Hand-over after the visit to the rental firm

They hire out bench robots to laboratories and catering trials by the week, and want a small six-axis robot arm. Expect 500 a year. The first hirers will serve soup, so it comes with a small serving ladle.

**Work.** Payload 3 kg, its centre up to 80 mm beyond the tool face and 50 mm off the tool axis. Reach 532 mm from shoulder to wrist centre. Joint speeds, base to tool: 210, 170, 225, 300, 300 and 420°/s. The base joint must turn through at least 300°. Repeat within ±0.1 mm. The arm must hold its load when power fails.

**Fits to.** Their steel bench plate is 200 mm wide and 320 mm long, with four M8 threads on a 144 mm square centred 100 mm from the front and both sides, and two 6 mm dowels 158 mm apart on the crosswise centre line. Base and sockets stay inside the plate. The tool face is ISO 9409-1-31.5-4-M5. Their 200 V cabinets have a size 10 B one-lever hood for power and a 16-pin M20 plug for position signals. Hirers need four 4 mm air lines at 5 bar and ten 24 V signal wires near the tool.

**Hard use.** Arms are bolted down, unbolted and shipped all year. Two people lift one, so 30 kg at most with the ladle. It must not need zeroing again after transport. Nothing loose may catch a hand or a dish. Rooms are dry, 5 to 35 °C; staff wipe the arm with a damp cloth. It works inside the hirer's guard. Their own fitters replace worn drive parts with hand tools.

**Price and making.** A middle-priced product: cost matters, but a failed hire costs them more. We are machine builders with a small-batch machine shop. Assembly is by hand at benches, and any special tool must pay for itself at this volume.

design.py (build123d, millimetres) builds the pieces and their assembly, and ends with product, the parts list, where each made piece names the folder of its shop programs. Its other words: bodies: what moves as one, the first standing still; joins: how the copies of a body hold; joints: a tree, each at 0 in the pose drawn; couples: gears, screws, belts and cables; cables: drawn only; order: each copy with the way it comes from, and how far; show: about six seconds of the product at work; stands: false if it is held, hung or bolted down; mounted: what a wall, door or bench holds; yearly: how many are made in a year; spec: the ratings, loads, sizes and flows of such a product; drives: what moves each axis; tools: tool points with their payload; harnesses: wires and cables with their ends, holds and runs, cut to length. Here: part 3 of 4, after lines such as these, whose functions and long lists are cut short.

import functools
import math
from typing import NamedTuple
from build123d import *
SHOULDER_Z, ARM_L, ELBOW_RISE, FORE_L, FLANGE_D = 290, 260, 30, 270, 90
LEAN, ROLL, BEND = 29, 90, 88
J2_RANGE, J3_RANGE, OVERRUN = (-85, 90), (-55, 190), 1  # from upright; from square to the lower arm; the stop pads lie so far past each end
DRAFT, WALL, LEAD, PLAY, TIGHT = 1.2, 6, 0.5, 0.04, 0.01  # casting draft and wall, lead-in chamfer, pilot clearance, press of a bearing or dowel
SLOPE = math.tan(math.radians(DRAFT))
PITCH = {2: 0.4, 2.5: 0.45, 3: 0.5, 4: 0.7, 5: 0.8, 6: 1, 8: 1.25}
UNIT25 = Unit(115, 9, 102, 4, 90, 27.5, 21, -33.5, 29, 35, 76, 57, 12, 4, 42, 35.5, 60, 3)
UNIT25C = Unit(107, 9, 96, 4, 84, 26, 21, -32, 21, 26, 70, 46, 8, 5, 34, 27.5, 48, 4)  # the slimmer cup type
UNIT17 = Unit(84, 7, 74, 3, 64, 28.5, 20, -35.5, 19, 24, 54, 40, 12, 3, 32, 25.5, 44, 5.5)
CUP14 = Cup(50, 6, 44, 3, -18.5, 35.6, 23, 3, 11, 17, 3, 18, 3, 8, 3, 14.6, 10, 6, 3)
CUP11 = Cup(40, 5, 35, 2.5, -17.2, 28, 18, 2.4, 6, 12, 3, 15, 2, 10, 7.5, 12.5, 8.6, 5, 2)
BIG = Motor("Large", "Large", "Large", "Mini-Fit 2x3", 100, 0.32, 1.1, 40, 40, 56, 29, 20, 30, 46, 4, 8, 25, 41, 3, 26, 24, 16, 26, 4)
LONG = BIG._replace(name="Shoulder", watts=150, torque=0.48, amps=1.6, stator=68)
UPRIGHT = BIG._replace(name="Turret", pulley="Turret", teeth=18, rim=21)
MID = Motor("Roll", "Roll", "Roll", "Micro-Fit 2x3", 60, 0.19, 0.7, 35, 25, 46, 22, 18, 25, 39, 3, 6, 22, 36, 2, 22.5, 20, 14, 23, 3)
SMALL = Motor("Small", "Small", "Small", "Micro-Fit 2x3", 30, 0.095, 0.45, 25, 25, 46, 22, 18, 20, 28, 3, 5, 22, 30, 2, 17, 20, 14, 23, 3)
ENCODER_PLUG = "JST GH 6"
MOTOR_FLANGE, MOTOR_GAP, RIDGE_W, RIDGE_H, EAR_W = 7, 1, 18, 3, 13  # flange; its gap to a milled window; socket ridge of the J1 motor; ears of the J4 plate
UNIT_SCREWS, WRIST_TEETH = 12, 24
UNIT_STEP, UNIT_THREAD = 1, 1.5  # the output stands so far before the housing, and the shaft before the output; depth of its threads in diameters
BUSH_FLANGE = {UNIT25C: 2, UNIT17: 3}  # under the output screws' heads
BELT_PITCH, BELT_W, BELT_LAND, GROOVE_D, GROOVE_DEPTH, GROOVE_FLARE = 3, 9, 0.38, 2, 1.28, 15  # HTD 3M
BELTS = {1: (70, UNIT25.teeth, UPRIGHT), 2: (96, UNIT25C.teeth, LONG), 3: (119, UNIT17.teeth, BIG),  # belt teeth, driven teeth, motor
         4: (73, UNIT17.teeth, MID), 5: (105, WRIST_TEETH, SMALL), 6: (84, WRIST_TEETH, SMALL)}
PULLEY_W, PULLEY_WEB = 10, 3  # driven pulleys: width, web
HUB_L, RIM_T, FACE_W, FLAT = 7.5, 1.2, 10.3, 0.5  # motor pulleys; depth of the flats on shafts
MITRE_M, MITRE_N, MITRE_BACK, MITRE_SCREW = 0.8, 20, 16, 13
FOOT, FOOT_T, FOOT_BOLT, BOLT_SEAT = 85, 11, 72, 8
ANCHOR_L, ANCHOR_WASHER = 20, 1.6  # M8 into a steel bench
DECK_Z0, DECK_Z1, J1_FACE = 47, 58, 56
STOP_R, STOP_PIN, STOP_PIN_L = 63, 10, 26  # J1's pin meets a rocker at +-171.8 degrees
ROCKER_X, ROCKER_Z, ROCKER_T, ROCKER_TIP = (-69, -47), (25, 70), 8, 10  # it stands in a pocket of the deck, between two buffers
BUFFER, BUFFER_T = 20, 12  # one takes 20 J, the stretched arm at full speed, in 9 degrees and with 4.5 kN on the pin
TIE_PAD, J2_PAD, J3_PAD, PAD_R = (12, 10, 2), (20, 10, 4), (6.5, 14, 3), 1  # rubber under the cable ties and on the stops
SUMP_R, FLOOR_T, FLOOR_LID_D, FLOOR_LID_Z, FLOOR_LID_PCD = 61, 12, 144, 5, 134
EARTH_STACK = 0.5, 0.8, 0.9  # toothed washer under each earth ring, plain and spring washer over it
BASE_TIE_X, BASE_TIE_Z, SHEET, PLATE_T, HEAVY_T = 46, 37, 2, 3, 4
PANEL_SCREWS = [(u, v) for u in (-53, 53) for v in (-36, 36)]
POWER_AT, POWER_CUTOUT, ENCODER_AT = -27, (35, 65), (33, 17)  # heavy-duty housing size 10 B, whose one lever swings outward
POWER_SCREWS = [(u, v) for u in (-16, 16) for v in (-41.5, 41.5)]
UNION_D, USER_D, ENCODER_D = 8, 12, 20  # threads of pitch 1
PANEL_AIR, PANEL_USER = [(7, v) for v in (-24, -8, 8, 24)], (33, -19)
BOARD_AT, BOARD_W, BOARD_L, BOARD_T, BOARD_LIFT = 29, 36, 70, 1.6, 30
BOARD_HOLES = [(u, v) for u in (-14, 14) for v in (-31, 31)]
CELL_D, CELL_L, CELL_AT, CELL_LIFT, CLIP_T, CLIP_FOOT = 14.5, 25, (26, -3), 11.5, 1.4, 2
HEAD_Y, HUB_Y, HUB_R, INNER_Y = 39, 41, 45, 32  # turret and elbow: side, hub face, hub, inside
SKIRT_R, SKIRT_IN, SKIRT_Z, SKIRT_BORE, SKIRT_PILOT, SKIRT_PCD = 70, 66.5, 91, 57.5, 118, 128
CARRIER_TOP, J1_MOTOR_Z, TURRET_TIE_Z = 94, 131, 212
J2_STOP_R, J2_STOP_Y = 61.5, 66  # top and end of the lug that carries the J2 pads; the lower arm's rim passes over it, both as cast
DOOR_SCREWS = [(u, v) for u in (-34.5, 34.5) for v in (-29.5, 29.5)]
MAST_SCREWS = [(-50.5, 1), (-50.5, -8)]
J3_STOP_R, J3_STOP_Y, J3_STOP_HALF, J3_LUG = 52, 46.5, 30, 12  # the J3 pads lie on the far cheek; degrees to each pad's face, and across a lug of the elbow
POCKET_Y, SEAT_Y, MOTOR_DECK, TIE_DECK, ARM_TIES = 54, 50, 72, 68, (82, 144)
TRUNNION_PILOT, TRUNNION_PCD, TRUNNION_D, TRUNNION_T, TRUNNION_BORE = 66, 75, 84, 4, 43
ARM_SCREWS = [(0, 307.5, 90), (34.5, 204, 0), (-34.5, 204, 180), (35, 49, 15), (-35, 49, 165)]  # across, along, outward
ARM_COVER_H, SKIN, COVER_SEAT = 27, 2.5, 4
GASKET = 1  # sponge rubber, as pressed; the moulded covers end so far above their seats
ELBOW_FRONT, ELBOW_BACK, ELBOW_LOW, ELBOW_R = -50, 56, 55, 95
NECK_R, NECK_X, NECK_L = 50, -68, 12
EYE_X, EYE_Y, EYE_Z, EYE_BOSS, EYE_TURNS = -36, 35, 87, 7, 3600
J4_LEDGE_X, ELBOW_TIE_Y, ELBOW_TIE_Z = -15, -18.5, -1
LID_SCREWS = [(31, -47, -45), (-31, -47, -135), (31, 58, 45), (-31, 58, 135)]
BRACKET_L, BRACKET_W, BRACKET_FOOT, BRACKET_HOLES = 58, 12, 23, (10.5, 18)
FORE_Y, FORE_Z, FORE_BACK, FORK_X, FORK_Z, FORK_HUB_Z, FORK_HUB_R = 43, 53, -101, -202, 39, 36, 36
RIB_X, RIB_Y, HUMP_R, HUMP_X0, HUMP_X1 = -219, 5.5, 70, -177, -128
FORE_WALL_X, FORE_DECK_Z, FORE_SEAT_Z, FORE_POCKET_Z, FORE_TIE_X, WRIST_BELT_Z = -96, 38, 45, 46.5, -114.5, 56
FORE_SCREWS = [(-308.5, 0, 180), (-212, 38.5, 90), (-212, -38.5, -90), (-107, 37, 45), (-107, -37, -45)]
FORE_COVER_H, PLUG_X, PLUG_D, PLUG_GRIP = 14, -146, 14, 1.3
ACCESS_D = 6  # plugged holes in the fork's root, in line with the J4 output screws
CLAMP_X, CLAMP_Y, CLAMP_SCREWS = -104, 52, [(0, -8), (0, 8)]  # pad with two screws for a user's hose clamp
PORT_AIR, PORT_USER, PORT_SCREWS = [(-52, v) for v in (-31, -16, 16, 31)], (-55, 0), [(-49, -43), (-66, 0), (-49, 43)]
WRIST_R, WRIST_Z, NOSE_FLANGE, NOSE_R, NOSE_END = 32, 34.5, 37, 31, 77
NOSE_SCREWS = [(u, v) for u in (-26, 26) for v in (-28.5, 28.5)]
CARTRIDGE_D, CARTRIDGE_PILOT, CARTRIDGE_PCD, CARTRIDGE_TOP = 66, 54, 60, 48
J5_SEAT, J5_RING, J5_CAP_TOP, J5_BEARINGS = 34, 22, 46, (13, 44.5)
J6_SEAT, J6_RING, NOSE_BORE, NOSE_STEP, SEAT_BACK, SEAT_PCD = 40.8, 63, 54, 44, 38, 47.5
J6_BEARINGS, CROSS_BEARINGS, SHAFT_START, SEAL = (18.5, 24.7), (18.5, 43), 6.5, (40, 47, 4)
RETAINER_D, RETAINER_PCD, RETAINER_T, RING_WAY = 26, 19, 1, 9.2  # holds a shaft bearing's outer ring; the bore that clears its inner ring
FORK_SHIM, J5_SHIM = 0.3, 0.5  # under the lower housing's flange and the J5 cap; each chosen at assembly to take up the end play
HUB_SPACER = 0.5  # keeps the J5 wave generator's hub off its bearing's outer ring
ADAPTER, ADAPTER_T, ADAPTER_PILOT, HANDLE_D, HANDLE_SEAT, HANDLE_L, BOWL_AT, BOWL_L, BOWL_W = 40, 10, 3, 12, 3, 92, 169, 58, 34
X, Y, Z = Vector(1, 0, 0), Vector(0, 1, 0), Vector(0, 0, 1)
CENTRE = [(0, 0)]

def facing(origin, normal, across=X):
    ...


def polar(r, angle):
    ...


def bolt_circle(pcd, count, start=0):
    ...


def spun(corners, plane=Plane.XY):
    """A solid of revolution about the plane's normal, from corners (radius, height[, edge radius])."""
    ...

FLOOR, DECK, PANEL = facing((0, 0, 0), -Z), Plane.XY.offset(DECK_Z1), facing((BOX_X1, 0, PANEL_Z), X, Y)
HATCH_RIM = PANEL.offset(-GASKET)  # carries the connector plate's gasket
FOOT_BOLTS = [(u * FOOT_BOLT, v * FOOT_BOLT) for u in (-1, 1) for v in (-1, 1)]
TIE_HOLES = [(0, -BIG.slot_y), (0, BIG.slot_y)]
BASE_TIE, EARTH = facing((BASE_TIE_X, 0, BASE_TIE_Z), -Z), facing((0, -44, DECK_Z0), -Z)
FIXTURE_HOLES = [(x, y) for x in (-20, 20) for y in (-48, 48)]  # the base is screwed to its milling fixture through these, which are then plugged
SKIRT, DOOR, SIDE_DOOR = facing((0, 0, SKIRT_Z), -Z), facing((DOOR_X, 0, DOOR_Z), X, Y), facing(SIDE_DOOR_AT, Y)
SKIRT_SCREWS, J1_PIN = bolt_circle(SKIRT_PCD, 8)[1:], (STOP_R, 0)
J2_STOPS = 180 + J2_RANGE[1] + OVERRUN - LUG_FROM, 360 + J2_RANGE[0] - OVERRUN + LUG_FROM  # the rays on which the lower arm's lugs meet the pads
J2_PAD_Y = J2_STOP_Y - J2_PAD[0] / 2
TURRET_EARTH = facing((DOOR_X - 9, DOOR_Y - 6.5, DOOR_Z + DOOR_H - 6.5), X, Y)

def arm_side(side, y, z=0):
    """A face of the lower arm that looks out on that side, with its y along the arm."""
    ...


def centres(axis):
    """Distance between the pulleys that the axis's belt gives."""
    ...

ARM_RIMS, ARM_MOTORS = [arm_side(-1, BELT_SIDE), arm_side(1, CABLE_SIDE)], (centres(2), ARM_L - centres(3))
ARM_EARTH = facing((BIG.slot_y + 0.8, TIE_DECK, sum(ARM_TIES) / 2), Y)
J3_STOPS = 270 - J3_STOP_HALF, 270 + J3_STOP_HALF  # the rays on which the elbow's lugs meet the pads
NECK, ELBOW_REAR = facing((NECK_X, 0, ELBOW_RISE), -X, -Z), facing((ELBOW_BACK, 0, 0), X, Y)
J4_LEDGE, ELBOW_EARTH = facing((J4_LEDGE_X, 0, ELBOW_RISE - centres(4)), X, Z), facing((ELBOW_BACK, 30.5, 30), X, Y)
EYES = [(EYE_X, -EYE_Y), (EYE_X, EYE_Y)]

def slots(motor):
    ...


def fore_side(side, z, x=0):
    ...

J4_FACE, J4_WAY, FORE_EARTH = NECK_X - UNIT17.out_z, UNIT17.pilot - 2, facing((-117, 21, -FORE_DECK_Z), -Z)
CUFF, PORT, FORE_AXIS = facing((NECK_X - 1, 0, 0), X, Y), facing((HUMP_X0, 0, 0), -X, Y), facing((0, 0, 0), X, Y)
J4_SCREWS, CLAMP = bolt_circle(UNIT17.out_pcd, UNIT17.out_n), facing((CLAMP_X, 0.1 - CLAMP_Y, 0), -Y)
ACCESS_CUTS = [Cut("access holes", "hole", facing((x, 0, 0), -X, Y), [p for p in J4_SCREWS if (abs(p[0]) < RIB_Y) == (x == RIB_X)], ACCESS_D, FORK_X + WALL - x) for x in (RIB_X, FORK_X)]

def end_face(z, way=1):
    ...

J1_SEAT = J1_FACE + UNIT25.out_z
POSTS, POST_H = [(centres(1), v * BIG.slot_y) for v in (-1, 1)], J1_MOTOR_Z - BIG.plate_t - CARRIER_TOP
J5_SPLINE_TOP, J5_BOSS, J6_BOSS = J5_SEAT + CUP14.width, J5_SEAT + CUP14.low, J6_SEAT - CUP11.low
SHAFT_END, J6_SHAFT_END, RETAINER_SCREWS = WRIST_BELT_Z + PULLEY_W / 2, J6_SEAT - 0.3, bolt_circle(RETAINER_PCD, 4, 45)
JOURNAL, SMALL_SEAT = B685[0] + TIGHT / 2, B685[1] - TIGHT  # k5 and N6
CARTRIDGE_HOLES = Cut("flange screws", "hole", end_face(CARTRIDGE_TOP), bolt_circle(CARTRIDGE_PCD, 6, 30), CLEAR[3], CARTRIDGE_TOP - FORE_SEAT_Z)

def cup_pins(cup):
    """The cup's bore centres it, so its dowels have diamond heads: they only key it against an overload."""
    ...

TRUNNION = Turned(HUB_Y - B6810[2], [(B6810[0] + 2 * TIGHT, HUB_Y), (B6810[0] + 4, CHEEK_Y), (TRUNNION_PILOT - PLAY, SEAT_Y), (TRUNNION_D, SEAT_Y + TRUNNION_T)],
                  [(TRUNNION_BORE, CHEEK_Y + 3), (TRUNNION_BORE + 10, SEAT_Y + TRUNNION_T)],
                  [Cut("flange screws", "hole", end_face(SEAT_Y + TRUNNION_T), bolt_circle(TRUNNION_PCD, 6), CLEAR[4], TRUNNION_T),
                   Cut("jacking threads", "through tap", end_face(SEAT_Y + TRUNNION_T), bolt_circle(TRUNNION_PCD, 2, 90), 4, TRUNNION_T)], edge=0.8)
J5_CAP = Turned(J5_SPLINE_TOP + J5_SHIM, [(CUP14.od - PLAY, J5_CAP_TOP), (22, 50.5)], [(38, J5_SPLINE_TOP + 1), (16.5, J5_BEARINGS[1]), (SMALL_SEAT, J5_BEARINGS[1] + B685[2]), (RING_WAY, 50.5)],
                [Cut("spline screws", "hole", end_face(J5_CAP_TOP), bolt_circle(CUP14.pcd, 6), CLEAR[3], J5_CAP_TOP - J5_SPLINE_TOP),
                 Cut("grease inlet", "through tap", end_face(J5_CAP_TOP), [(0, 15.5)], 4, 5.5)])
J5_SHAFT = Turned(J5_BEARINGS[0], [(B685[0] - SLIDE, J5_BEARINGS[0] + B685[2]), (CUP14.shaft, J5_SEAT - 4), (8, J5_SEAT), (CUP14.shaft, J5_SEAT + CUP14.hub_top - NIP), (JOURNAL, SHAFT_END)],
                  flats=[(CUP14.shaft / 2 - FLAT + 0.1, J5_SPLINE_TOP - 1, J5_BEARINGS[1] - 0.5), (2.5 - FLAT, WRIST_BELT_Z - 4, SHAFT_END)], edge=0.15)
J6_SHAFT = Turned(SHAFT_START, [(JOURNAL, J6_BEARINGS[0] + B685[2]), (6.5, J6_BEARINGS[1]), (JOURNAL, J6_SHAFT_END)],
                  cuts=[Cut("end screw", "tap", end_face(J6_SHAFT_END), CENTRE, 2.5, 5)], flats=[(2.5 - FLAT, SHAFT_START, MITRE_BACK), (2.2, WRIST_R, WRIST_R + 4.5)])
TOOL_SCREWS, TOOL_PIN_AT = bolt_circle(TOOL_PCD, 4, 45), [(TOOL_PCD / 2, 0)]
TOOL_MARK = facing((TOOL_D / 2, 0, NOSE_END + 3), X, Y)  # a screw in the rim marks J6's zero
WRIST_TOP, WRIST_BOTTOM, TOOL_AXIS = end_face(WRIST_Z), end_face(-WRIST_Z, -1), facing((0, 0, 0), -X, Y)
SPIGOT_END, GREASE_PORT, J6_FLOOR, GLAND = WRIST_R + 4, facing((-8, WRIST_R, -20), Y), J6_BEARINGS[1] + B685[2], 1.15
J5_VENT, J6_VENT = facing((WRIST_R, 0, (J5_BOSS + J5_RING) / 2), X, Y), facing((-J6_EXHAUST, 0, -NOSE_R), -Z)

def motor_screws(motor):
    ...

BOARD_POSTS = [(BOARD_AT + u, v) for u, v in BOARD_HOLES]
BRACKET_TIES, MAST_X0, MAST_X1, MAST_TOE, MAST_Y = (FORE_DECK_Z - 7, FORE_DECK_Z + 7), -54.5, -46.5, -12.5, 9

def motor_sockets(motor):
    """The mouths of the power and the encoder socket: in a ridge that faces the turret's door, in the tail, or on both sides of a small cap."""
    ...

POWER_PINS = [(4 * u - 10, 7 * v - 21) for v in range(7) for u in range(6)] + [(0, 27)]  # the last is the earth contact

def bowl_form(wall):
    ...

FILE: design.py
def make_ladle_stem():
    with BuildPart() as stem:
        with BuildLine() as path:
            Spline((0, 0, HANDLE_L + 2), (1.5, 0, HANDLE_L + 26), (-6.3, 0, BOWL_AT - BOWL_L / 2 + 0.5), tangents=((0, 0, 1), (-0.3, 0, 1)))
        with BuildSketch(Plane.XY.offset(HANDLE_L + 2)):
            Circle(1.3)
        sweep(path=path.line)
        add(spun([(0, HANDLE_L), (4.6, HANDLE_L), (4.2, HANDLE_L + 10, 2), (0, HANDLE_L + 10)]))
        add(bowl_form(0), mode=Mode.SUBTRACT)
    return stem.part


# ================================================================ list of pieces
BLUE, WHITE = "#214c96 paint", "#f1eee8 plastic"
CAST = "aluminium A356"  # the foundry treats it to T6 before machining
ALU, STEEL, MILD, STRONG, TOUGH = "aluminium 6061-T6", "steel C45", "steel DC01", "structural steel S355", "alloy steel 42CrMo4"
PIECES = {}


def made(material, finish, *names):
    PIECES.update({name: {"folder": name.lower().replace(" ", "_"), "material": material, "finish": finish} for name in names})


def bought(name, what, material, finish, grams, threads=None, **more):
    PIECES[name] = {"bought": what, "material": material, "finish": finish, "grams": grams, **({"threads": threads} if threads else {}), **more}


def threads(d, places, start, end, male=False, pitch=None):
    return [{"male": male, "d": d, "pitch": pitch or PITCH[d], "from": [x, y, start], "to": [x, y, end]} for x, y in places]


def cross_threads(d, z, start, end, ways=((1, 0), (0, 1))):
    return [{"male": False, "d": d, "pitch": PITCH[d], "from": [u * start, v * start, z], "to": [u * end, v * end, z]} for u, v in ways]


made("cast iron", BLUE, "Base")
made(CAST, BLUE, "Turret", "Lower arm", "Elbow housing", "Forearm")
made(ALU, BLUE, "Wrist body", "Wrist nose")
made("ABS", WHITE, "Arm cover", "Forearm cover", "Legend plate")
made("ABS", "#214c96 plastic", "Elbow lid")
made(ALU, "aluminium", "Motor post", "J5 cap", "Cross shaft housing", "J6 spline seat", "Tool adapter", "J1 pulley", "J2 pulley", "Elbow pulley", "Wrist pulley")
made(ALU, "aluminium", "J1 centring ring", "J4 centring ring", "J4 cable tube")
made(STEEL, "blackened steel", "J1 carrier", "J2 output bush", "J3 output bush", "Trunnion", "J5 housing", "J6 hub", "Tool flange")
made(TOUGH, "blackened steel", "J5 input shaft", "Cross shaft", "J6 input shaft", "Stop rocker")
made("acetal (POM)", "white plastic", "J1 cable tube", "J4 tube mouth")
made(MILD, "zinc steel", "Large motor plate", "Roll motor plate", "Small motor plate", "Floor lid")
made(STRONG, "zinc steel", "Tie bridge", "Tie bracket", "Tie mast", "Bearing retainer", "J5 cup washer", "J6 cup washer")
made(MILD, BLUE, "Turret door")
made(STRONG, BLUE, "Connector plate")
made("rubber NBR", "black rubber", "Rubber pad", "J2 stop pad", "J3 stop pad")  # 90 Shore A
made("rubber NBR", "black rubber", "Arm cover gasket", "Forearm cover gasket", "Elbow lid gasket", "Turret door gasket", "Connector plate gasket")  # closed-cell sponge, 1.5 mm thick until it is pressed
made("brass C260", "brass", "Port plate")
made("FR4", "green", "Battery board")
UNITS = {1: (UNIT25, "25", 50, 39, (1428, 420, 200)), 2: (UNIT25C, "25 cup type", 100, 67, (1300, 440, 120)),  # unit, size, ratio, rated N m, grams
         3: (UNIT17, "17 high torque", 80, 29, (680, 200, 100)), 4: (UNIT17, "17", 50, 16, (680, 200, 100))}
CUPS = {5: (CUP14, 14, 80, 7.8, (45, 18, 27)), 6: (CUP11, 11, 50, 3.5, (25, 10, 15))}
for axis, (unit, size, ratio, torque, grams) in UNITS.items():
    what = f"strain wave reducer, hollow unit {size}, {ratio} to 1, {torque} N m, bore {unit.bore}"
    bought(f"J{axis} reducer housing", what, "alloy steel", "grey steel", grams[0])
    bought(f"J{axis} reducer output", what, "bearing steel", "bright steel", grams[1], threads(unit.out_screw, bolt_circle(unit.out_pcd, unit.out_n), unit.out_z, unit.out_z - UNIT_THREAD * unit.out_screw))
    bought(f"J{axis} reducer input", what, "alloy steel", "bright steel", grams[2], threads(3, bolt_circle(unit.in_pcd, 6), unit.in_z, unit.in_z + UNIT_THREAD * 3))
for axis, (cup, size, ratio, torque, grams) in CUPS.items():
    what = f"strain wave reducer, cup component set {size}, {ratio} to 1, {torque} N m"
    bought(f"J{axis} circular spline", what, "cast iron", "grey steel", grams[0])
    bought(f"J{axis} flexspline", what, "alloy steel", "bright steel", grams[1])
    bought(f"J{axis} wave generator", what, "bearing steel", "bright steel", grams[2], cross_threads(cup.set_screw, (cup.width + cup.hub_top) / 2, cup.shaft / 2, cup.hub / 2))
for motor, grams in ((UPRIGHT, (350, 110, 180, 60)), (LONG, (430, 140, 190, 60)), (BIG, (350, 110, 180, 60)), (MID, (220, 70, 110, 25)), (SMALL, (135, 45, 70, 25))):
    what = f"AC servo motor 200 V {motor.watts} W, {motor.torque} N m at 3000 rpm, 6000 rpm at most, with 24 V brake and absolute encoder"
    bought(f"{motor.name} motor stator", what, "steel and copper", "black paint", grams[0], threads(motor.screw, motor_screws(motor), 0, -MOTOR_FLANGE))
    bought(f"{motor.name} motor rotor", what, "steel and magnets", "bright steel", grams[1])
    bought(f"{motor.name} motor brake", what, "steel", "grey steel", grams[2])
    bought(f"{motor.name} motor encoder", what, "PBT", "#8c1c1c plastic", grams[3])
for motor, grams in ((UPRIGHT, 9), (BIG, 14), (MID, 10), (SMALL, 10)):
    bought(f"{motor.name} motor pulley", f"timing pulley HTD 3M, {motor.teeth} teeth, 9 mm belt, bore {motor.shaft}", "aluminium 6061", "aluminium", grams,
           cross_threads(motor.set_screw, HUB_L / 2, motor.shaft / 2, motor.hub / 2))
for axis, (teeth, _, _) in BELTS.items():
    bought(f"J{axis} belt", f"timing belt round-tooth 3 mm, 9 wide, endless, {teeth * BELT_PITCH} long, {teeth} teeth", "rubber", "black rubber", round(0.06 * teeth, 1), flexible=True)
for part, share in (("inner", 0.42), ("outer", 0.58)):
    PIECES[f"Shaft bearing {part} ring"] = {"bought": "BEARING 685"}
    PIECES[f"Fork bearing {part} ring"] = {"bought": "BEARING 6805"}
    bought(f"Trunnion bearing {part} ring", "thin section bearing 50 x 65 x 7, radial, 6.1 kN", "bearing steel", "ground steel", 50 * share)
    bought(f"Wrist bearing {part} ring", "thin section bearing 40 x 52 x 7, radial, 3.4 kN", "bearing steel", "ground steel", 35 * share)
    bought(f"Flange bearing {part} ring", "crossed roller bearing 25 x 41 x 8, split outer ring, 3.83 kN", "bearing steel", "ground steel", 50 * share)
bought("Mitre gear", "mitre bevel gear, module 0.8, 20 teeth, bore 5, hardened", "steel C45", "blackened steel", 7, cross_threads(3, MITRE_SCREW, 2.5, 6, [(1, 0)]))
bought("Gear shim", "spacer ring 5 x 6.8 x 2.5", "steel", "bright steel", 0.3)  # chosen by length to set the mitre gears' backlash
bought("J5 spacer", f"shim ring 5 x 8 x {HUB_SPACER}", "steel", "bright steel", 0.1)
bought("J5 shim", f"shim ring 38 x 49.8 x {J5_SHIM}, six 3.4 holes on a 44 circle, cut to order", "steel", "bright steel", 3)
bought("Fork shim", f"shim ring 54.4 x 66 x {FORK_SHIM}, eight 3.4 holes on a 60 circle, cut to order", "steel", "bright steel", 2.4)
bought("Flange seal", "rotary shaft seal 40 x 47 x 4, nbr", "rubber NBR", "black rubber", 4)
bought("Stop pin", f"hardened dowel pin {STOP_PIN} m6 x {STOP_PIN_L}, steel, ISO 8734", "bearing steel", "ground steel", 16)
for axis, cup, grams in ((5, CUP14, 0.39), (6, CUP11, 0.18)):
    bought(f"J{axis} dowel", f"hardened dowel pin {cup.pin} m6 x {cup.pin_l}, steel, diamond head {cup.pin - PLAY:g} x {cup.pin_head}", "bearing steel", "ground steel", grams)
bought("Stop buffer", f"urethane buffer block {BUFFER} x {BUFFER} x {BUFFER_T}, 95 Shore A", "polyurethane rubber", "#c8922a plastic", 5.5)
bought("J1 seal", "V-ring seal for a 140 shaft, free bore 132, low section, nbr", "rubber NBR", "black rubber", 13)
bought("Access plug", f"flush blanking plug {ACCESS_D} mm, blue", "LDPE", "#214c96 plastic", 0.06)
bought("Spring washer M4", "spring lock washer M4, DIN 127 B, 4.1 x 7.6 x 0.9", "spring steel", "zinc steel", 0.19)
bought("Toothed washer M4", "serrated lock washer M4, DIN 6798 A", "spring steel", "zinc steel", 0.13)
bought("Lifting eye", "lifting eye M6, ring 25 x 15, yellow zinc", "forged steel C15E", "brass", 18, threads(6, CENTRE, -10, 0, True))
bought("Air union", "push-in bulkhead union M8x1, 4 mm tube, 10 bar", "brass", "brass", 7, threads(UNION_D, CENTRE, -6, 0, True, 1))
bought("User socket", "circular panel socket M12x1, 10 crimp pins, 30 V, 1.5 A", "brass", "brass", 12, threads(USER_D, CENTRE, -8, 0, True, 1))
bought("Encoder socket", "circular panel socket M20x1, 16 pins, 60 V, 3 A", "brass", "nickel", 30, threads(ENCODER_D, CENTRE, -8, 0, True, 1))
bought("Power socket", "heavy-duty bulkhead socket size 10 B for one lever, 42 crimp pins and earth, 250 V, 10 A", "aluminium", "#4a648c paint", 140)
bought("Board spacer", "hexagon standoff M3 x 30, tapped at both ends", "brass", "nickel", 5, threads(3, CENTRE, 0, 8) + threads(3, CENTRE, BOARD_LIFT, BOARD_LIFT - 8))
bought("Cell", "primary backup battery ER14250, 3.6 V, 1.2 Ah, with leads", "steel", "#5b3a8c plastic", 10)
bought("Cell clip", "nylon snap clip 9/16 inch, open, screw mounted, black", "PA6", "black plastic", 1.6)  # 0.2 smaller than the cell, drawn as it sits
bought("Cover plug", "blanking plug 14 mm", "LDPE", "#9a9aa2 plastic", 0.5)
bought("Ladle handle", "small serving ladle with wooden handle", "beech", "#c07a3a paint", 10, threads(4, CENTRE, 0, 12))
bought("Ladle stem", "small serving ladle with wooden handle", "stainless steel 304", "stainless steel", 5)
bought("Ladle bowl", "small serving ladle with wooden handle", "stainless steel 304", "#17496b paint", 13)  # its blue is food-safe enamel
PIECES.update({"Nose O-ring": {"bought": "ORING 54x1.5"}, "Washer M2.5": {"bought": "ISO7089 M2.5"}, "Tool pin": {"bought": "ISO2338 5x10"},
               "Washer M4": {"bought": "ISO7089 M4"}, "Washer M8": {"bought": "ISO7089 M8"}, "Floor bolt": {"bought": f"ISO4762 M8x{ANCHOR_L}", "finish": "brass"}})

# ================================================================ places and order of assembly
BENCH = Pos(0, 0, ANCHOR_L - ANCHOR_WASHER - BOLT_SEAT)  # the bench's face, from which all heights count; the floor bolts reach below it
WORLD = Location()
ARM = Pos(0, 0, SHOULDER_Z) * Rot(0, -LEAN, 0)
ELBOW = ARM * Pos(0, 0, ARM_L) * Rot(0, LEAN, 0)
FORE = ELBOW * Pos(0, 0, ELBOW_RISE)
WRIST = FORE * Pos(-FORE_L, 0, 0) * Rot(0, 0, BEND)
TOOL = WRIST * facing((0, 0, 0), -X, Z).location

FLIP = Rot(180, 0, 0)
PLACES, BODIES, JOINS, JOINTS, COUPLES, MOTORS, TIE_PADS, EARTHS = {}, {"base": []}, [], [], [], {}, {}, {}


def point(frame, x=0, y=0, z=0):
    return [round(v, 3) for v in (BENCH * frame * Pos(x, y, z)).position]


def way(frame, x=0, y=0, z=1):
    return [round(v, 6) for v in (frame * Pos(x, y, z)).position - frame.position]


def lift(z):
    return Pos(0, 0, z)


def copy(piece, body, place):
    PLACES.setdefault(piece, []).append(place)
    BODIES.setdefault(body, []).append(last(piece))
    return last(piece)


def last(piece):
    return f"{piece}-{len(PLACES[piece])}"


def step(names, direction=None, travel=40):
    return {"put": names, **({"from": direction, "travel": travel} if direction else {})}


def fit(piece, body, place, travel=40, direction=None):
    """One copy, which comes along its own z unless told otherwise; a negative travel brings it from below."""
    return step([copy(piece, body, place)], travel and (direction or way(place, z=math.copysign(1, travel))), abs(travel))


def several(piece, body, face, places, travel=30):
    return step([copy(piece, body, face * Pos(p[0], p[1])) for p in places], way(face), travel)


def screws(d, length, body, face, places, kind="Screw", finish=None):
    """Screws whose heads bear on the face. Cap screws are of class 12.9 with zinc flake, but the arm covers' are plated and of class 8.8;
    on the reducers they are drawn to 2 N m (M3), 4 N m (M4) and 8 N m (M5).
    The earth screws have lock washers; all others but those of the plastic covers get thread locker, which also seals the threads of the wrist's grease rooms."""
    piece = f"{kind} M{d}x{length}"
    standard = {"Screw": "ISO4762 {} 8.8" if finish else "ISO4762 {} 12.9", "Button screw": "ISO7380 {}", "Set screw": "ISO4026 {}"}[kind]
    PIECES[piece] = {"bought": standard.format(f"M{d}x{length}"), "finish": finish or ("zinc flake steel" if kind == "Screw" else "zinc steel")}
    return several(piece, body, face, places, max(length + 2, 12))


def singly(put):
    """The copies of a step, one after the other."""
    return [{**put, "put": [name]} for name in put["put"]]


def grub(body, frame, z, flat, d=3):
    """A set screw on the flat that lies toward the frame's +x."""
    length = 3 if d < 3 else 4
    return screws(d, length, body, frame * facing((flat + length, 0, z), X, Y).location, CENTRE, "Set screw")


def grubs(body, frame, z, flat, shaft, d):
    """A bought hub's two set screws: one on the flat, one a quarter turn on."""
    return [grub(body, frame, z, flat, d), grub(body, frame * Rot(0, 0, 90), z, shaft / 2, d)]


def joined(put, on, how):
    """The step, with its copies pressed into or glued on another."""
    JOINS.extend([name, on, how] for name in put["put"])
    return put


def stop_pads(axis, body, on, frame, rays, r, y, size, lean=0):
    """A pad on each flank of a stop lug; the frame lies on the joint, with y along its axis."""
    steps = []
    for ray, turn in zip(rays, (-90, 90)):
        along, out = (Plane.XZ.from_local_coords(polar(1, angle)) for angle in (ray, ray + turn))
        face = facing(along * (r + size[1] / 2) - out * size[2] + Y * y, out - Y * lean, Y + out * lean)
        steps += [joined(fit(f"J{axis} stop pad", body, frame * face.location, 6), on, "glue")]
    return steps


def tie_pad(name, body, bracket, place):
    """The pad on which the harness is tied to a bracket; the harness runs along its x."""
    put = joined(fit("Rubber pad", body, place, 6), last(bracket), "glue")
    TIE_PADS[name] = last("Rubber pad"), place
    return put


def earth_screw(body, face):
    toothed, plain, spring = EARTH_STACK
    steps = [fit("Toothed washer M4", body, face, 12), fit("Washer M4", body, face * lift(toothed), 12), *covered("Spring washer M4", body, face * lift(toothed + plain), spring, 4, 10, CENTRE)]
    EARTHS[body] = last("Screw M4x10"), face * lift(toothed)
    return steps


def group(name, steps, direction, travel):
    return [{"group": name, "steps": steps}, step([f"@{name}"], direction, travel)]


def hinge(name, on, moves, frame, span=None, **more):
    JOINTS.append({"name": name, "type": "hinge", "on": on, "moves": moves, "at": point(frame), "axis": way(frame), **({"range": span} if span else {}), **more})


def bearing(name, place, inner_body, outer_body, shaft=None, seat=None, travel=40):
    """Pressed on its shaft or into its seat where these are named, and else a sliding fit; ball bearings are sealed and have the larger play C3."""
    rings = [copy(f"{name} bearing inner ring", inner_body, place), copy(f"{name} bearing outer ring", outer_body, place)]
    JOINS.extend([race, on, "press"] for race, on in zip(rings, (shaft, seat)) if on)
    return step(rings, way(place, z=math.copysign(1, travel)), abs(travel))


def reducer(axis, frame, carrier, follower, pulley, housing_turn=0, output_turn=0):
    """A hollow unit with its pulley, built on the bench."""
    unit, ratio, body = UNITS[axis][0], UNITS[axis][2], f"J{axis} input"
    parts = [copy(f"J{axis} reducer housing", carrier, frame * Rot(0, 0, housing_turn)), copy(f"J{axis} reducer output", follower, frame * Rot(0, 0, output_turn)), copy(f"J{axis} reducer input", body, frame)]
    end = frame * lift(unit.in_z) * FLIP
    hinge(body, carrier, body, frame)
    COUPLES.append({"follows": body, "drive": f"J{axis}", "ratio": -ratio, "between": [parts[2], parts[1]], "unit": True})
    return [step(parts), fit(pulley, body, end), screws(3, 6, body, end * lift(PULLEY_WEB), bolt_circle(unit.in_pcd, 6))]


def belt_drive(axis, link, frame, reach, driven, driven_joint, travel, screw_length=10, motor_turn=0):
    """Motor, plate, pulley and belt. The frame lies in the middle of the driven pulley, with x toward the motor and z along its shaft."""
    teeth, _, motor = BELTS[axis]
    rotor = f"J{axis} rotor"
    face = frame * Pos(centres(axis), 0, -reach) * Rot(0, 0, motor_turn)
    shaft = face * Rot(0, 0, teeth % 2 * 180 / motor.teeth)
    hub = shaft * lift(reach - HUB_L - RIM_T - FACE_W / 2)
    parts = [copy(f"{motor.name} motor {part}", *((rotor, shaft) if part == "rotor" else (link, face))) for part in ("stator", "rotor", "brake", "encoder")]
    MOTORS[axis] = motor, face, parts
    steps = [step(parts), fit(f"{motor.plate} motor plate", link, face), screws(motor.screw, 2 * motor.screw + 2, link, face * lift(motor.plate_t), motor_screws(motor)),
             fit(f"{motor.pulley} motor pulley", rotor, hub), *grubs(rotor, hub, HUB_L / 2, motor.shaft / 2 - FLAT, motor.shaft, motor.set_screw)]
    hinge(rotor, link, rotor, face)
    COUPLES.append({"follows": rotor, "drive": driven_joint, "between": [last(f"{motor.pulley} motor pulley"), driven], "belt": f"J{axis} belt-1"})
    clamp = face * (lift(motor.plate_t) if travel > 0 else FLIP)
    return [*group(f"J{axis} motor", steps, way(face, z=math.copysign(1, travel)), abs(travel)),
            {"put": [copy(f"J{axis} belt", link, frame)], "in_place": "wound"},  # endless: slipped over the driven pulley with the motor slid in
            several("Washer M4", link, clamp, slots(motor), 10), screws(4, screw_length, link, clamp * lift(0.8), slots(motor))]


def arm_joint(axis, z, follower, pulley, output_turn, screw_length):
    """Reducer in the near cheek of the lower arm; bearing and trunnion in the far one."""
    unit = UNITS[axis][0]
    frame = ARM * facing((0, -HEAD_Y - unit.out_z, z), Y, Z).location
    far, inside = ARM * arm_side(1, 0, z).location, frame * Rot(0, 0, output_turn) * lift(unit.out_z + HEAD_Y - INNER_Y)
    return [*group(f"J{axis} gear", reducer(axis, frame, "lower arm", follower, pulley, output_turn=output_turn), way(frame, z=-1), 70),
            screws(unit.screw, screw_length, "lower arm", frame * FLIP, bolt_circle(unit.pcd, UNIT_SCREWS)),
            fit(f"J{axis} output bush", follower, inside * FLIP, -120),
            screws(unit.out_screw, screw_length, follower, inside * lift(BUSH_FLANGE[unit]), bolt_circle(unit.out_pcd, unit.out_n)),
            *group(f"J{axis} trunnion", [fit("Trunnion", "lower arm", far, 0),
                                         bearing("Trunnion", far * lift(TRUNNION.start), "lower arm", follower, last("Trunnion"), travel=-20)], way(far), 60),
            screws(4, 10, "lower arm", far * lift(SEAT_Y + TRUNNION_T), bolt_circle(TRUNNION_PCD, 6))]


def arm_drive(axis, z, toward, pulley):
    unit = UNITS[axis][0]
    y = HEAD_Y + unit.out_z - unit.belt_z
    return belt_drive(axis, "lower arm", ARM * facing((0, -y, z), -Y, toward).location, y - MOTOR_DECK, pulley, f"J{axis} input", 130)


def cup_dowels(axis, body, frame, on):
    """Pressed into the output, flush with the boss of the flexspline that the frame places; their lands face along the pitch circle."""
    cup = CUPS[axis][0]
    return joined(several(f"J{axis} dowel", body, frame * lift(cup.low + cup.boss_t - cup.pin_l), cup_pins(cup)), on, "press")


def covered(piece, body, face, thickness, d, length, places, *style):
    return [fit(piece, body, face), screws(d, length, body, face * lift(thickness), places, *style)]


hinge("J1", "base", "turret", lift(J1_FACE), [-170, 170])
hinge("J2", "turret", "lower arm", ARM * Plane.XZ.location, [angle - LEAN for angle in J2_RANGE])
hinge("J3", "lower arm", "elbow", ELBOW * facing((0, 0, 0), Y).location, [angle - LEAN for angle in J3_RANGE], after={"near eye": EYE_TURNS, "far eye": EYE_TURNS})
hinge("J4", "elbow", "forearm", FORE * Pos(NECK_X, 0, 0) * TOOL_AXIS.location, [-180 + ROLL, 180 + ROLL])
hinge("J5", "forearm", "wrist", WRIST, [-120 - BEND, 120 - BEND])
hinge("J6", "wrist", "flange", TOOL * lift(J6_RING), [-360, 360])

# J1
J1_UNIT = end_face(J1_SEAT, -1).location
TURRET_STEPS = [fit("J1 carrier", "turret", WORLD, 0), fit("Stop pin", "turret", J1_UNIT * Pos(*J1_PIN, J1_SEAT - SKIRT_Z)),
                *group("J1 gear", reducer(1, J1_UNIT, "turret", "base", "J1 pulley", housing_turn=15), way(J1_UNIT), 70),
                screws(4, 16, "turret", J1_UNIT * lift(UNIT25.flange), bolt_circle(UNIT25.pcd, UNIT_SCREWS, 15)),
                several("Motor post", "turret", lift(CARRIER_TOP), POSTS),
                *belt_drive(1, "turret", J1_UNIT * lift(UNIT25.belt_z), J1_MOTOR_Z - J1_SEAT + UNIT25.belt_z, "J1 pulley-1", "J1 input", -60, 45),
                *covered("Tie mast", "turret", lift(CARRIER_TOP), HEAVY_T, 3, 10, MAST_SCREWS),
                tie_pad("turret", "turret", "Tie mast", facing((0, MAST_Y, TURRET_TIE_Z), -Y, Z).location),
                fit("Turret", "turret", WORLD, 170), screws(5, 25, "turret", J1_UNIT, SKIRT_SCREWS),
                joined(fit("J1 seal", "turret", WORLD, -75), "Turret-1", "press"),
                *stop_pads(2, "turret", "Turret-1", lift(SHOULDER_Z), J2_STOPS, J2_STOP_R, -J2_PAD_Y, J2_PAD, SLOPE)]
ROCKER_STEPS = [fit("Stop rocker", "base", Plane.XZ.offset(-ROCKER_T / 2).location, 0),
                *[joined(fit("Stop buffer", "base", facing((sum(ROCKER_X) / 2, side * ROCKER_T / 2, DECK_Z1 - BUFFER / 2), Y * side).location), "Stop rocker-1", "glue") for side in (-1, 1)]]
JOINS += [[f"Stop buffer-{k}", "Base-1", "glue"] for k in (1, 2)]
ORDER = [fit("Base", "base", WORLD, 0), fit("J1 cable tube", "base", WORLD, 90), fit("J1 centring ring", "base", lift(J1_FACE), 90),
         *group("J1 stop", ROCKER_STEPS, way(WORLD), 110), joined(several("Access plug", "base", DECK.location, FIXTURE_HOLES, 80), "Base-1", "press"),
         *group("turret", TURRET_STEPS, way(WORLD), 100),
         screws(4, 14, "base", lift(DECK_Z0) * FLIP, bolt_circle(UNIT25.out_pcd, UNIT25.out_n)),
         *covered("Tie bridge", "base", BASE_TIE.location, SHEET, 4, 8, TIE_HOLES), tie_pad("base", "base", "Tie bridge", BASE_TIE.location * lift(SHEET)),
         *earth_screw("base", EARTH.location), *earth_screw("turret", TURRET_EARTH.location)]

# J2 and J3
ORDER += [fit("Lower arm", "lower arm", ARM, 140), *arm_joint(2, 0, "turret", "J2 pulley", LEAN, 16),
          *stop_pads(3, "lower arm", "Lower arm-1", ARM * lift(ARM_L), J3_STOPS, J3_STOP_R, HUB_Y + J3_PAD[0] / 2, J3_PAD),
          fit("Elbow housing", "elbow", ELBOW, 150, way(ARM)), *arm_joint(3, ARM_L, "elbow", "Elbow pulley", LEAN, 14),
          *arm_drive(2, 0, Z, "J2 pulley-1"), *arm_drive(3, ARM_L, -Z, "Elbow pulley-1"),
          *earth_screw("lower arm", ARM * ARM_EARTH.location), *earth_screw("elbow", ELBOW * ELBOW_EARTH.location)]
for name, z in zip(("arm low", "arm high"), ARM_TIES):
    face = ARM * arm_side(1, TIE_DECK, z).location * Rot(0, 0, 90)
    ORDER += [*covered("Tie bridge", "lower arm", face, SHEET, 4, 8, TIE_HOLES), tie_pad(name, "lower arm", "Tie bridge", face * lift(SHEET))]

# J4
J4_UNIT = ELBOW * NECK.location
ORDER += [*group("J4 gear", reducer(4, J4_UNIT, "elbow", "forearm", "Elbow pulley"), way(J4_UNIT), 70),
          screws(3, 14, "elbow", J4_UNIT * lift(UNIT17.flange), bolt_circle(UNIT17.pcd, UNIT_SCREWS)),
          *belt_drive(4, "elbow", J4_UNIT * lift(UNIT17.belt_z), J4_LEDGE_X + MID.plate_t - NECK_X + UNIT17.belt_z, "Elbow pulley-2", "J4 input", -110),
          *group("forearm", [fit("Forearm", "forearm", FORE, 0),
                             *[fit(piece, "forearm", FORE * FORE_AXIS.offset(J4_FACE).location, 70) for piece in ("J4 cable tube", "J4 centring ring")]], way(J4_UNIT), 90),
          {**screws(3, 12, "forearm", J4_UNIT * lift(NECK_X - FORE_WALL_X), J4_SCREWS), "travel": FORE_WALL_X - RIB_X + 15},  # through the access holes
          *[joined(several("Access plug", "forearm", FORE * cut.face.location, cut.at), "Forearm-1", "press") for cut in ACCESS_CUTS],
          joined(fit("J4 tube mouth", "forearm", FORE * FORE_AXIS.offset(J4_FACE).location, 100), "J4 cable tube-1", "press")]
for body, face in (("elbow", ELBOW * facing((ELBOW_BACK, ELBOW_TIE_Y, ELBOW_TIE_Z), X, Z).location), ("forearm", FORE * facing((FORE_TIE_X, 8, FORE_DECK_Z), Z, Y).location)):
    ORDER += [fit("Tie bracket", body, face, 80), screws(4, 8, body, face * lift(SHEET), [(x, 0) for x in BRACKET_HOLES]),
              tie_pad(body, body, "Tie bracket", face * facing((0, 0, -sum(BRACKET_TIES) / 2), -X, Y if body == "forearm" else Z).location)]
ORDER += earth_screw("forearm", FORE * FORE_EARTH.location)

# J6, in the wrist
J6_INPUT, J6_CUP = TOOL * Rot(0, 0, 180), TOOL * lift(J6_SEAT) * Rot(0, 180, 0)
TOP_CHEEK, LOW_CHEEK = (FORE * fore_side(side, 0, -FORE_L).location for side in (1, -1))
CROSS = WRIST * facing((0, 0, 0), -Z, -X).location * Rot(0, 0, 1.5 * 360 / MITRE_N)
hinge("J6 input", "wrist", "J6 input", TOOL * lift(J6_BEARINGS[1]))
# The cross shaft lies on the J5 axis, in bearings of the forearm. Its turn is counted from the wrist, where it meshes; the J6 motor makes this turn and J5's together,
# 1.2 degrees for each degree of bend, which the controller adds ("with" in the drives)
hinge("cross shaft", "wrist", "cross shaft", CROSS * lift(CROSS_BEARINGS[0]))
hinge("J5 input", "forearm", "J5 input", TOP_CHEEK * lift(J5_SEAT))
COUPLES += [{"follows": "J5 input", "drive": "J5", "ratio": -CUPS[5][2], "between": ["J5 wave generator-1", "J5 flexspline-1"], "unit": True},
            {"follows": "J6 input", "drive": "J6", "ratio": -CUPS[6][2], "between": ["J6 wave generator-1", "J6 flexspline-1"], "unit": True},
            {"follows": "cross shaft", "drive": "J6 input", "ratio": -1, "between": ["Mitre gear-2", "Mitre gear-1"]}]
BACKWARD = way(TOOL, z=-1)
NOSE_STEPS = [fit("Wrist nose", "wrist", WRIST, 0), fit("Flange seal", "wrist", TOOL * lift(NOSE_END - SEAL[2])),
              bearing("Flange", TOOL * lift(J6_RING), "flange", "wrist", travel=-50),  # both rings are clamped
              fit("J6 spline seat", "wrist", TOOL, -50), screws(3, 12, "wrist", TOOL * lift(SEAT_BACK) * FLIP, bolt_circle(SEAT_PCD, 6, 30), "Button screw"),
              *group("tool flange", [fit("Tool flange", "flange", TOOL, 0), screws(2.5, 6, "flange", TOOL * TOOL_MARK.location, CENTRE, "Button screw"),
                                     cup_dowels(6, "flange", J6_CUP, "Tool flange-1")], way(TOOL), 40),
              fit("J6 hub", "flange", TOOL, -50),
              step([copy("J6 flexspline", "flange", J6_CUP), copy("J6 circular spline", "wrist", J6_CUP)], BACKWARD),
              *covered("J6 cup washer", "flange", J6_CUP * lift(CUP11.low + CUP11.boss_t), RETAINER_T, CUP11.boss_screw, 14, bolt_circle(CUP11.boss_pcd, 6)),
              screws(2.5, 10, "wrist", J6_CUP * lift(CUP11.width), bolt_circle(CUP11.pcd, 6))]
WRIST_STEPS = [fit("Wrist body", "wrist", WRIST, 0),
               fit("Mitre gear", "J6 input", J6_INPUT, 60, way(WRIST, z=-1)), fit("Gear shim", "J6 input", J6_INPUT * lift(MITRE_BACK)),
               *group("J6 input", [fit("J6 input shaft", "J6 input", J6_INPUT, 0),  # both bearings are pressed on at the bench; they slide into the body, and the retainer shuts them in
                                   *[bearing("Shaft", J6_INPUT * lift(z), "J6 input", "wrist", "J6 input shaft-1", travel=travel) for z, travel in zip(J6_BEARINGS, (-20, 20))]], way(TOOL), 40),
               grub("J6 input", J6_INPUT, MITRE_SCREW, 2.5 - FLAT),
               *covered("Bearing retainer", "wrist", TOOL * lift(J6_FLOOR), RETAINER_T, 2.5, 6, RETAINER_SCREWS, "Button screw"),
               fit("Gear shim", "J6 input", J6_INPUT * lift(J6_FLOOR)), fit("J6 wave generator", "J6 input", J6_CUP, -30),
               *covered("Washer M2.5", "J6 input", J6_INPUT * lift(J6_SEAT), 0.5, 2.5, 5, CENTRE),
               *grubs("J6 input", J6_CUP, (CUP11.width + CUP11.hub_top) / 2, J6_SHAFT.flats[1][0], JOURNAL, CUP11.set_screw),
               fit("Nose O-ring", "wrist", TOOL * lift(WRIST_R + GLAND / 2)), *group("nose", NOSE_STEPS, way(TOOL), 40),
               screws(4, 12, "wrist", WRIST * TOOL_AXIS.offset(NOSE_FLANGE).location, NOSE_SCREWS, "Button screw", BLUE),
               screws(4, 5, "wrist", WRIST * GREASE_PORT.location, CENTRE, "Button screw"),
               *[screws(4, 4, "wrist", WRIST * vent.offset(-0.2).location, CENTRE, "Set screw") for vent in (J5_VENT, J6_VENT)],
               bearing("Shaft", WRIST * lift(J5_BEARINGS[0]), "J5 input", "wrist", seat="Wrist body-1"), cup_dowels(5, "wrist", WRIST * lift(J5_SEAT), "Wrist body-1")]
CROSS_STEPS = [fit("Cross shaft housing", "forearm", LOW_CHEEK, 0),
               bearing("Shaft", CROSS * lift(CROSS_BEARINGS[0]), "cross shaft", "forearm", "Cross shaft-1", "Cross shaft housing-1"),
               fit("Cross shaft", "cross shaft", CROSS, 60),
               bearing("Shaft", CROSS * lift(CROSS_BEARINGS[1]), "cross shaft", "forearm", "Cross shaft-1", "Cross shaft housing-1"),
               *covered("Bearing retainer", "forearm", LOW_CHEEK * lift(CARTRIDGE_TOP), RETAINER_T, 2.5, 6, RETAINER_SCREWS, "Button screw"),
               fit("Fork shim", "forearm", LOW_CHEEK * lift(FORE_SEAT_Z), -40), bearing("Fork", WRIST * lift(-WRIST_Z), "forearm", "wrist", "Cross shaft housing-1"),
               fit("Gear shim", "cross shaft", CROSS * lift(MITRE_BACK), -30), fit("Mitre gear", "cross shaft", CROSS, -30), grub("cross shaft", CROSS, MITRE_SCREW, 2.5 - FLAT),
               fit("Wrist pulley", "cross shaft", CROSS * lift(WRIST_BELT_Z)), grub("cross shaft", CROSS, WRIST_BELT_Z, 2.5 - FLAT)]

# J5, and both wrist motors
J5_CUP = TOP_CHEEK * lift(J5_SEAT)
ORDER += [*group("wrist", WRIST_STEPS, way(TOOL), 110), *group("cross shaft", CROSS_STEPS, way(LOW_CHEEK), 70),
          screws(3, 8, "forearm", LOW_CHEEK * lift(CARTRIDGE_TOP), CARTRIDGE_HOLES.at),
          *group("J5 housing", [fit("J5 housing", "forearm", TOP_CHEEK, 0), bearing("Wrist", WRIST * lift(J5_RING), "forearm", "wrist", "J5 housing-1", travel=-20)], way(TOP_CHEEK), 40),
          screws(3, 8, "forearm", TOP_CHEEK * lift(CARTRIDGE_TOP), CARTRIDGE_HOLES.at),
          step([copy("J5 flexspline", "wrist", WRIST * lift(J5_SEAT)), copy("J5 circular spline", "forearm", J5_CUP)], way(WRIST), 50),
          *covered("J5 cup washer", "wrist", WRIST * lift(J5_BOSS + CUP14.boss_t), RETAINER_T, 3, 10, bolt_circle(CUP14.boss_pcd, 6)),
          fit("J5 shim", "forearm", J5_CUP * lift(CUP14.width)),
          *group("J5 input", [fit("J5 input shaft", "J5 input", TOP_CHEEK, 0), fit("J5 wave generator", "J5 input", J5_CUP),
                              *grubs("J5 input", J5_CUP, (CUP14.width + CUP14.hub_top) / 2, J5_SHAFT.flats[0][0], CUP14.shaft, CUP14.set_screw),
                              fit("J5 spacer", "J5 input", J5_CUP * lift(CUP14.hub_top)),
                              *group("J5 cap", [fit("J5 cap", "forearm", TOP_CHEEK, 0),  # pressed on at the bench by a sleeve on the inner ring, with the shaft standing on the anvil
                                                bearing("Shaft", TOP_CHEEK * lift(J5_BEARINGS[1]), "J5 input", "forearm", "J5 input shaft-1", "J5 cap-1", -20)], way(WRIST), 40)], way(WRIST), 50),
          screws(3, 16, "forearm", TOP_CHEEK * lift(J5_CAP_TOP), bolt_circle(CUP14.pcd, 6)),
          screws(4, 5, "forearm", TOP_CHEEK * lift(J5_CAP_TOP), J5_CAP.cuts[1].at, "Button screw"),
          fit("Wrist pulley", "J5 input", TOP_CHEEK * lift(WRIST_BELT_Z)), grub("J5 input", TOP_CHEEK, WRIST_BELT_Z, 2.5 - FLAT),
          *belt_drive(5, "forearm", TOP_CHEEK * lift(WRIST_BELT_Z), WRIST_BELT_Z - FORE_DECK_Z, "Wrist pulley-2", "J5 input", 110, 8),
          *belt_drive(6, "forearm", LOW_CHEEK * lift(WRIST_BELT_Z), WRIST_BELT_Z - FORE_DECK_Z, "Wrist pulley-1", "cross shaft", 110, 8, 180)]

# sockets, board and cell
PANEL_OUT, PANEL_IN, PORT_OUT = PANEL.location * lift(HEAVY_T), PANEL.location * FLIP, FORE * PORT.location * lift(PLATE_T)
BOARD, CLIP = PANEL_IN * Pos(BOARD_AT, 0, BOARD_LIFT), PANEL.location * Pos(*CELL_AT) * Rot(0, 180, 0)
CELL = CLIP * lift(CELL_LIFT) * Rot(0, -90, 0)  # it slides out past the board's edge, the way its leads go
PANEL_STEPS = [fit("Connector plate", "base", PANEL.location, 0), *covered("Power socket", "base", PANEL_OUT * Pos(POWER_AT, 0), 5, 4, 10, POWER_SCREWS),
               fit("Encoder socket", "base", PANEL_OUT * Pos(*ENCODER_AT)), fit("User socket", "base", PANEL_OUT * Pos(*PANEL_USER)), several("Air union", "base", PANEL_OUT, PANEL_AIR),
               *covered("Cell clip", "base", CLIP, CLIP_FOOT, 3, 6, CENTRE, "Button screw"),
               several("Board spacer", "base", PANEL_IN, BOARD_POSTS), screws(3, 8, "base", PANEL_OUT, BOARD_POSTS),
               *covered("Battery board", "base", BOARD, BOARD_T, 3, 6, BOARD_HOLES), fit("Cell", "base", CELL, 50)]
PORT_STEPS = [fit("Port plate", "forearm", FORE * PORT.location, 0), fit("User socket", "forearm", PORT_OUT * Pos(*PORT_USER)), several("Air union", "forearm", PORT_OUT, PORT_AIR)]
ORDER += [fit("Connector plate gasket", "base", HATCH_RIM.location), *group("connector plate", PANEL_STEPS, way(PANEL_OUT), 60), screws(4, 10, "base", PANEL_OUT, PANEL_SCREWS, "Button screw"),
          *group("port plate", PORT_STEPS, way(PORT_OUT), 20), screws(3, 8, "forearm", PORT_OUT, PORT_SCREWS),
          fit("Legend plate", "forearm", FORE * facing((HUMP_X0 - PLATE_T, -FORE_Y, 0), -Y).location, 30, way(PORT_OUT))]

# covers, lifting eyes and tool
ORDER += [*covered("Floor lid", "base", FLOOR.offset(-FLOOR_LID_Z).location, SHEET, 4, 8, bolt_circle(FLOOR_LID_PCD, 4, 45), "Button screw"),
          *[put for door in (DOOR, SIDE_DOOR) for put in (fit("Turret door gasket", "turret", door.location),
                                                          *covered("Turret door", "turret", door.location * lift(GASKET), SHEET, 4, 8, DOOR_SCREWS, "Button screw"))],
          screws(3, 5, "forearm", FORE * CLAMP.location, CLAMP_SCREWS, "Button screw", BLUE),
          fit("Elbow lid gasket", "elbow", ELBOW * ELBOW_REAR.location),
          *covered("Elbow lid", "elbow", ELBOW * ELBOW_REAR.location, COVER_SEAT, 3, 10, LID_SCREWS)]
for rim in ARM_RIMS:
    ORDER += [fit("Arm cover gasket", "lower arm", ARM * rim.location),
              *covered("Arm cover", "lower arm", ARM * rim.location, COVER_SEAT, 4, 12, ARM_SCREWS, "Screw", "brass")]
for side in (1, -1):
    ORDER += [fit("Forearm cover gasket", "forearm", FORE * fore_side(side, FORE_Z).location),
              *covered("Forearm cover", "forearm", FORE * fore_side(side, FORE_Z).location, COVER_SEAT, 3, 10, FORE_SCREWS, "Button screw")]
    ORDER += [fit("Cover plug", "forearm", FORE * fore_side(side, FORE_Z + FORE_COVER_H, PLUG_X).location)]
    JOINS += [[last("Cover plug"), last("Forearm cover"), "snap"]]
for body, at, turn in (("near eye", EYES[0], 0), ("far eye", EYES[1], 30)):  # for transport
    place = ELBOW * Pos(*at, EYE_Z) * Rot(0, 0, turn)
    ORDER += [fit("Lifting eye", body, place)]
    JOINTS += [{"name": body, "type": "screw", "on": "elbow", "moves": body, "at": point(place), "axis": way(place), "pitch": PITCH[6], "range": [0, EYE_TURNS], "comes_out": True}]
ADAPTER_AT = TOOL * lift(FLANGE_D)
LADLE = ADAPTER_AT * lift(ADAPTER_T - HANDLE_SEAT)
ORDER += [*group("ladle", [fit("Tool adapter", "flange", ADAPTER_AT, 0), fit("Tool pin", "flange", ADAPTER_AT * Pos(*TOOL_PIN_AT[0], -6), -20),
                           step([copy(f"Ladle {part}", "flange", LADLE) for part in ("handle", "stem", "bowl")], way(TOOL)),
                           screws(4, 20, "flange", ADAPTER_AT * lift(-ADAPTER_PILOT) * FLIP, CENTRE, "Button screw")], way(TOOL), 30),
          *[{"put": [name], "path": [way(TOOL, z=20), way(TOOL, 4 * x, 4 * y, 0)]}
            for name, (x, y) in zip(screws(5, 12, "flange", ADAPTER_AT * lift(ADAPTER_T - 5.5), TOOL_SCREWS)["put"], TOOL_SCREWS)],
          *singly(several("Washer M8", "base", lift(BOLT_SEAT), FOOT_BOLTS)), *singly(several("Floor bolt", "base", lift(BOLT_SEAT + ANCHOR_WASHER), FOOT_BOLTS))]
JOINS += [["Stop pin-1", "J1 carrier-1", "press"], ["Tool pin-1", "Tool adapter-1", "press"], ["J1 cable tube-1", "Base-1", "press"], ["J4 cable tube-1", "Forearm-1", "press"],
          ["Flange seal-1", "Wrist nose-1", "press"], ["Legend plate-1", "Forearm-1", "glue"], ["Cell-1", "Cell clip-1", "clamp"]]


# ================================================================ wiring
BOARD_SOCKETS = {"J1": (0, 8), "J8": (-8, 23), "J9": (8, 23), **{f"J{2 + k}": (8.2 * (-1) ** k, -23 + 9 * (k // 2)) for k in range(6)}}
FEED_NETS = ["+5V", "GND", *[f"PS{axis}{line}" for axis in range(1, 7) for line in "AB"], "SCREEN", "SCREEN"]


def encoder_nets(axis):
    return ["+5V", "GND", "BAT", "SCREEN", f"PS{axis}A", f"PS{axis}B"]


def end(on, by, frame, **more):
    return {"on": on, "by": by, "at": point(frame), "out": way(frame), "row": way(frame, 1, 0, 0), **more}


def contacts(socket, pins):
    """The back of a panel socket, whose contacts are crimped and can be drawn out; "solder" is the nearest end"""
    piece, number = socket.rsplit("-", 1)
    back = PLACES[piece][int(number) - 1] * lift(-8)
    return end(socket, "solder", back * FLIP, pins={str(k): point(back, *at) for k, at in enumerate(pins, 1)})


def tie(name, bundle):
    on, place = TIE_PADS[name]
    return {"tie": on, "at": point(place, z=TIE_PAD[2] + bundle / 2), "along": way(place, 1, 0, 0)}


def earth_ring(body, out):
    on, face = EARTHS[body]
    return {"on": on, "by": "ring M4", "at": point(face), "out": out, "row": way(face)}


# The controller stands in its own cabinet; its stop circuit cuts the amplifiers and lets the brakes close.
# Motors: 200 V three-phase from one fused amplifier each, by the power socket: 1.6 A on J2, 1.1 A on J1 and J3, 0.7 A on J4, 0.45 A on J5 and J6, and three times that at peak.
# Brakes: 24 V from the brake relays, by the power socket: 0.25 A each.
# Earth: each casting and each motor's frame has its own wire; one crimped splice in the base joins them all to the power socket's leading earth contact.
# Encoders: 5 V, 0.6 A in all, and six serial pairs, by the encoder socket and the battery board, which adds 3.6 V from the cell.
# Screens: each pair's drain wire runs from its encoder's case through the board to two pins of the encoder socket, which the controller earths.
# User: ten wires of 24 V, 0.5 A, and four air lines of 5 bar, from the connector plate to the forearm.
# The harness is tied with every joint at mid-travel. Its fine-stranded wires lie loose and greased in the tubes of J1 and J4, and in a braid through both trunnions.
FLEX = "PTFE flex 600 V"
USER_PINS = bolt_circle(USER_D - 5.5, 10)
BONDS = {"turret": [0, -1, 0], "lower arm": way(ARM, -1, 0, 0), "elbow": [0, -1, 0], "forearm": [0, -1, 0], "base": [1, 0, 0]}  # the way each earth wire leaves its screw
ENDS = {"power": contacts("Power socket-1", POWER_PINS), "user in": contacts("User socket-1", USER_PINS), "user out": contacts("User socket-2", USER_PINS),
        "earths": {"by": "splice", "at": point(WORLD, 112, -32, 16), "along": [1, 0, 0]},
        **{f"{body} earth": earth_ring(body, out) for body, out in BONDS.items()},
        **{f"air{k}": end(f"Air union-{k}", "fitting", place * lift(-13) * FLIP) for k, place in enumerate(PLACES["Air union"], 1)}}
WIRES = [["PE", f"power.{len(POWER_PINS)}", "earths.1", f"AWG16 {FLEX} green-yellow"], *[["PE", "earths.1", f"{body} earth.1", f"AWG20 {FLEX} green-yellow"] for body in BONDS]]
WIRES += [[f"USER{k}", f"user in.{k}", f"user out.{k}", f"AWG26 {FLEX} grey", 0.5] for k in range(1, 11)]
for axis, (motor, face, parts) in MOTORS.items():
    power, encoder = (face * mouth.location for mouth in motor_sockets(motor))
    marked, gauge = {"fitted_in_place": True, "keyed": "axis number on a marker sleeve"}, f"AWG{26 if motor is SMALL else 22} {FLEX}"
    ENDS.update({f"m{axis}": end(parts[0 if motor is UPRIGHT else 3], motor.plug, power, **marked), f"e{axis}": end(parts[2 if motor is UPRIGHT else 3], ENCODER_PLUG, encoder, **marked),
                 f"b{axis}": {"board": "Battery board-1", "ref": f"J{axis + 1}", "keyed": marked["keyed"]}})
    leads = {1: (f"U{axis}", f"{gauge} red", motor.amps), 2: (f"V{axis}", f"{gauge} white", motor.amps), 3: (f"W{axis}", f"{gauge} blue", motor.amps),
             5: (f"BRAKE{axis}", f"AWG26 {FLEX} black", 0.25), 6: (f"BRAKE{axis}R", f"AWG26 {FLEX} black", 0.25)}
    WIRES += [[net, f"power.{6 * (axis - 1) + k}", f"m{axis}.{k}", wire, load] for k, (net, wire, load) in leads.items()] + [["PE", "earths.1", f"m{axis}.4", f"{gauge} green-yellow"]]
    WIRES += [[net, f"b{axis}.{k}", f"e{axis}.{k}", f"AWG28 {FLEX} {colour}", 0.1] for k, (net, colour) in enumerate(zip(encoder_nets(axis), ("red", "black", "orange")), 1)]
PAIRS = [{"kind": "2x0.08 screened twisted pair robot cable", "d": 1.9, "from": f"b{axis}", "to": f"e{axis}",
          "cores": [[f"PS{axis}A", "5", "5", "blue", 0.02], [f"PS{axis}B", "6", "6", "white", 0.02], ["SCREEN", "4", "4", "screen", 0]]} for axis in MOTORS]
FEED_PAIRS = [{"kind": "2x0.08 twisted pair", "d": 1.5, "from": "socket", "to": "board",
               "cores": [[FEED_NETS[pin - 1], str(pin), str(pin), colour, 0.02] for pin, colour in enumerate(("blue", "white"), 2 * axis + 1)]} for axis in MOTORS]
FEED_WIRES = {"+5V": ("red", 0.6), "GND": ("black", 0.6), "SCREEN": ("grey", 0)}
HOSES = [{"kind": "PU hose 4 mm", "d": 4, "from": f"air{k}", "to": f"air{k + 4}"} for k in range(1, 5)]
HOLDS = {name: tie(name, bundle) for name, bundle in (("base", 15), ("turret", 14.5), ("arm low", 14.5), ("arm high", 13.5), ("elbow", 13.5), ("forearm", 11.5))}  # the bundle fills 37 per cent of the J1 tube and 49 of the J4 tube
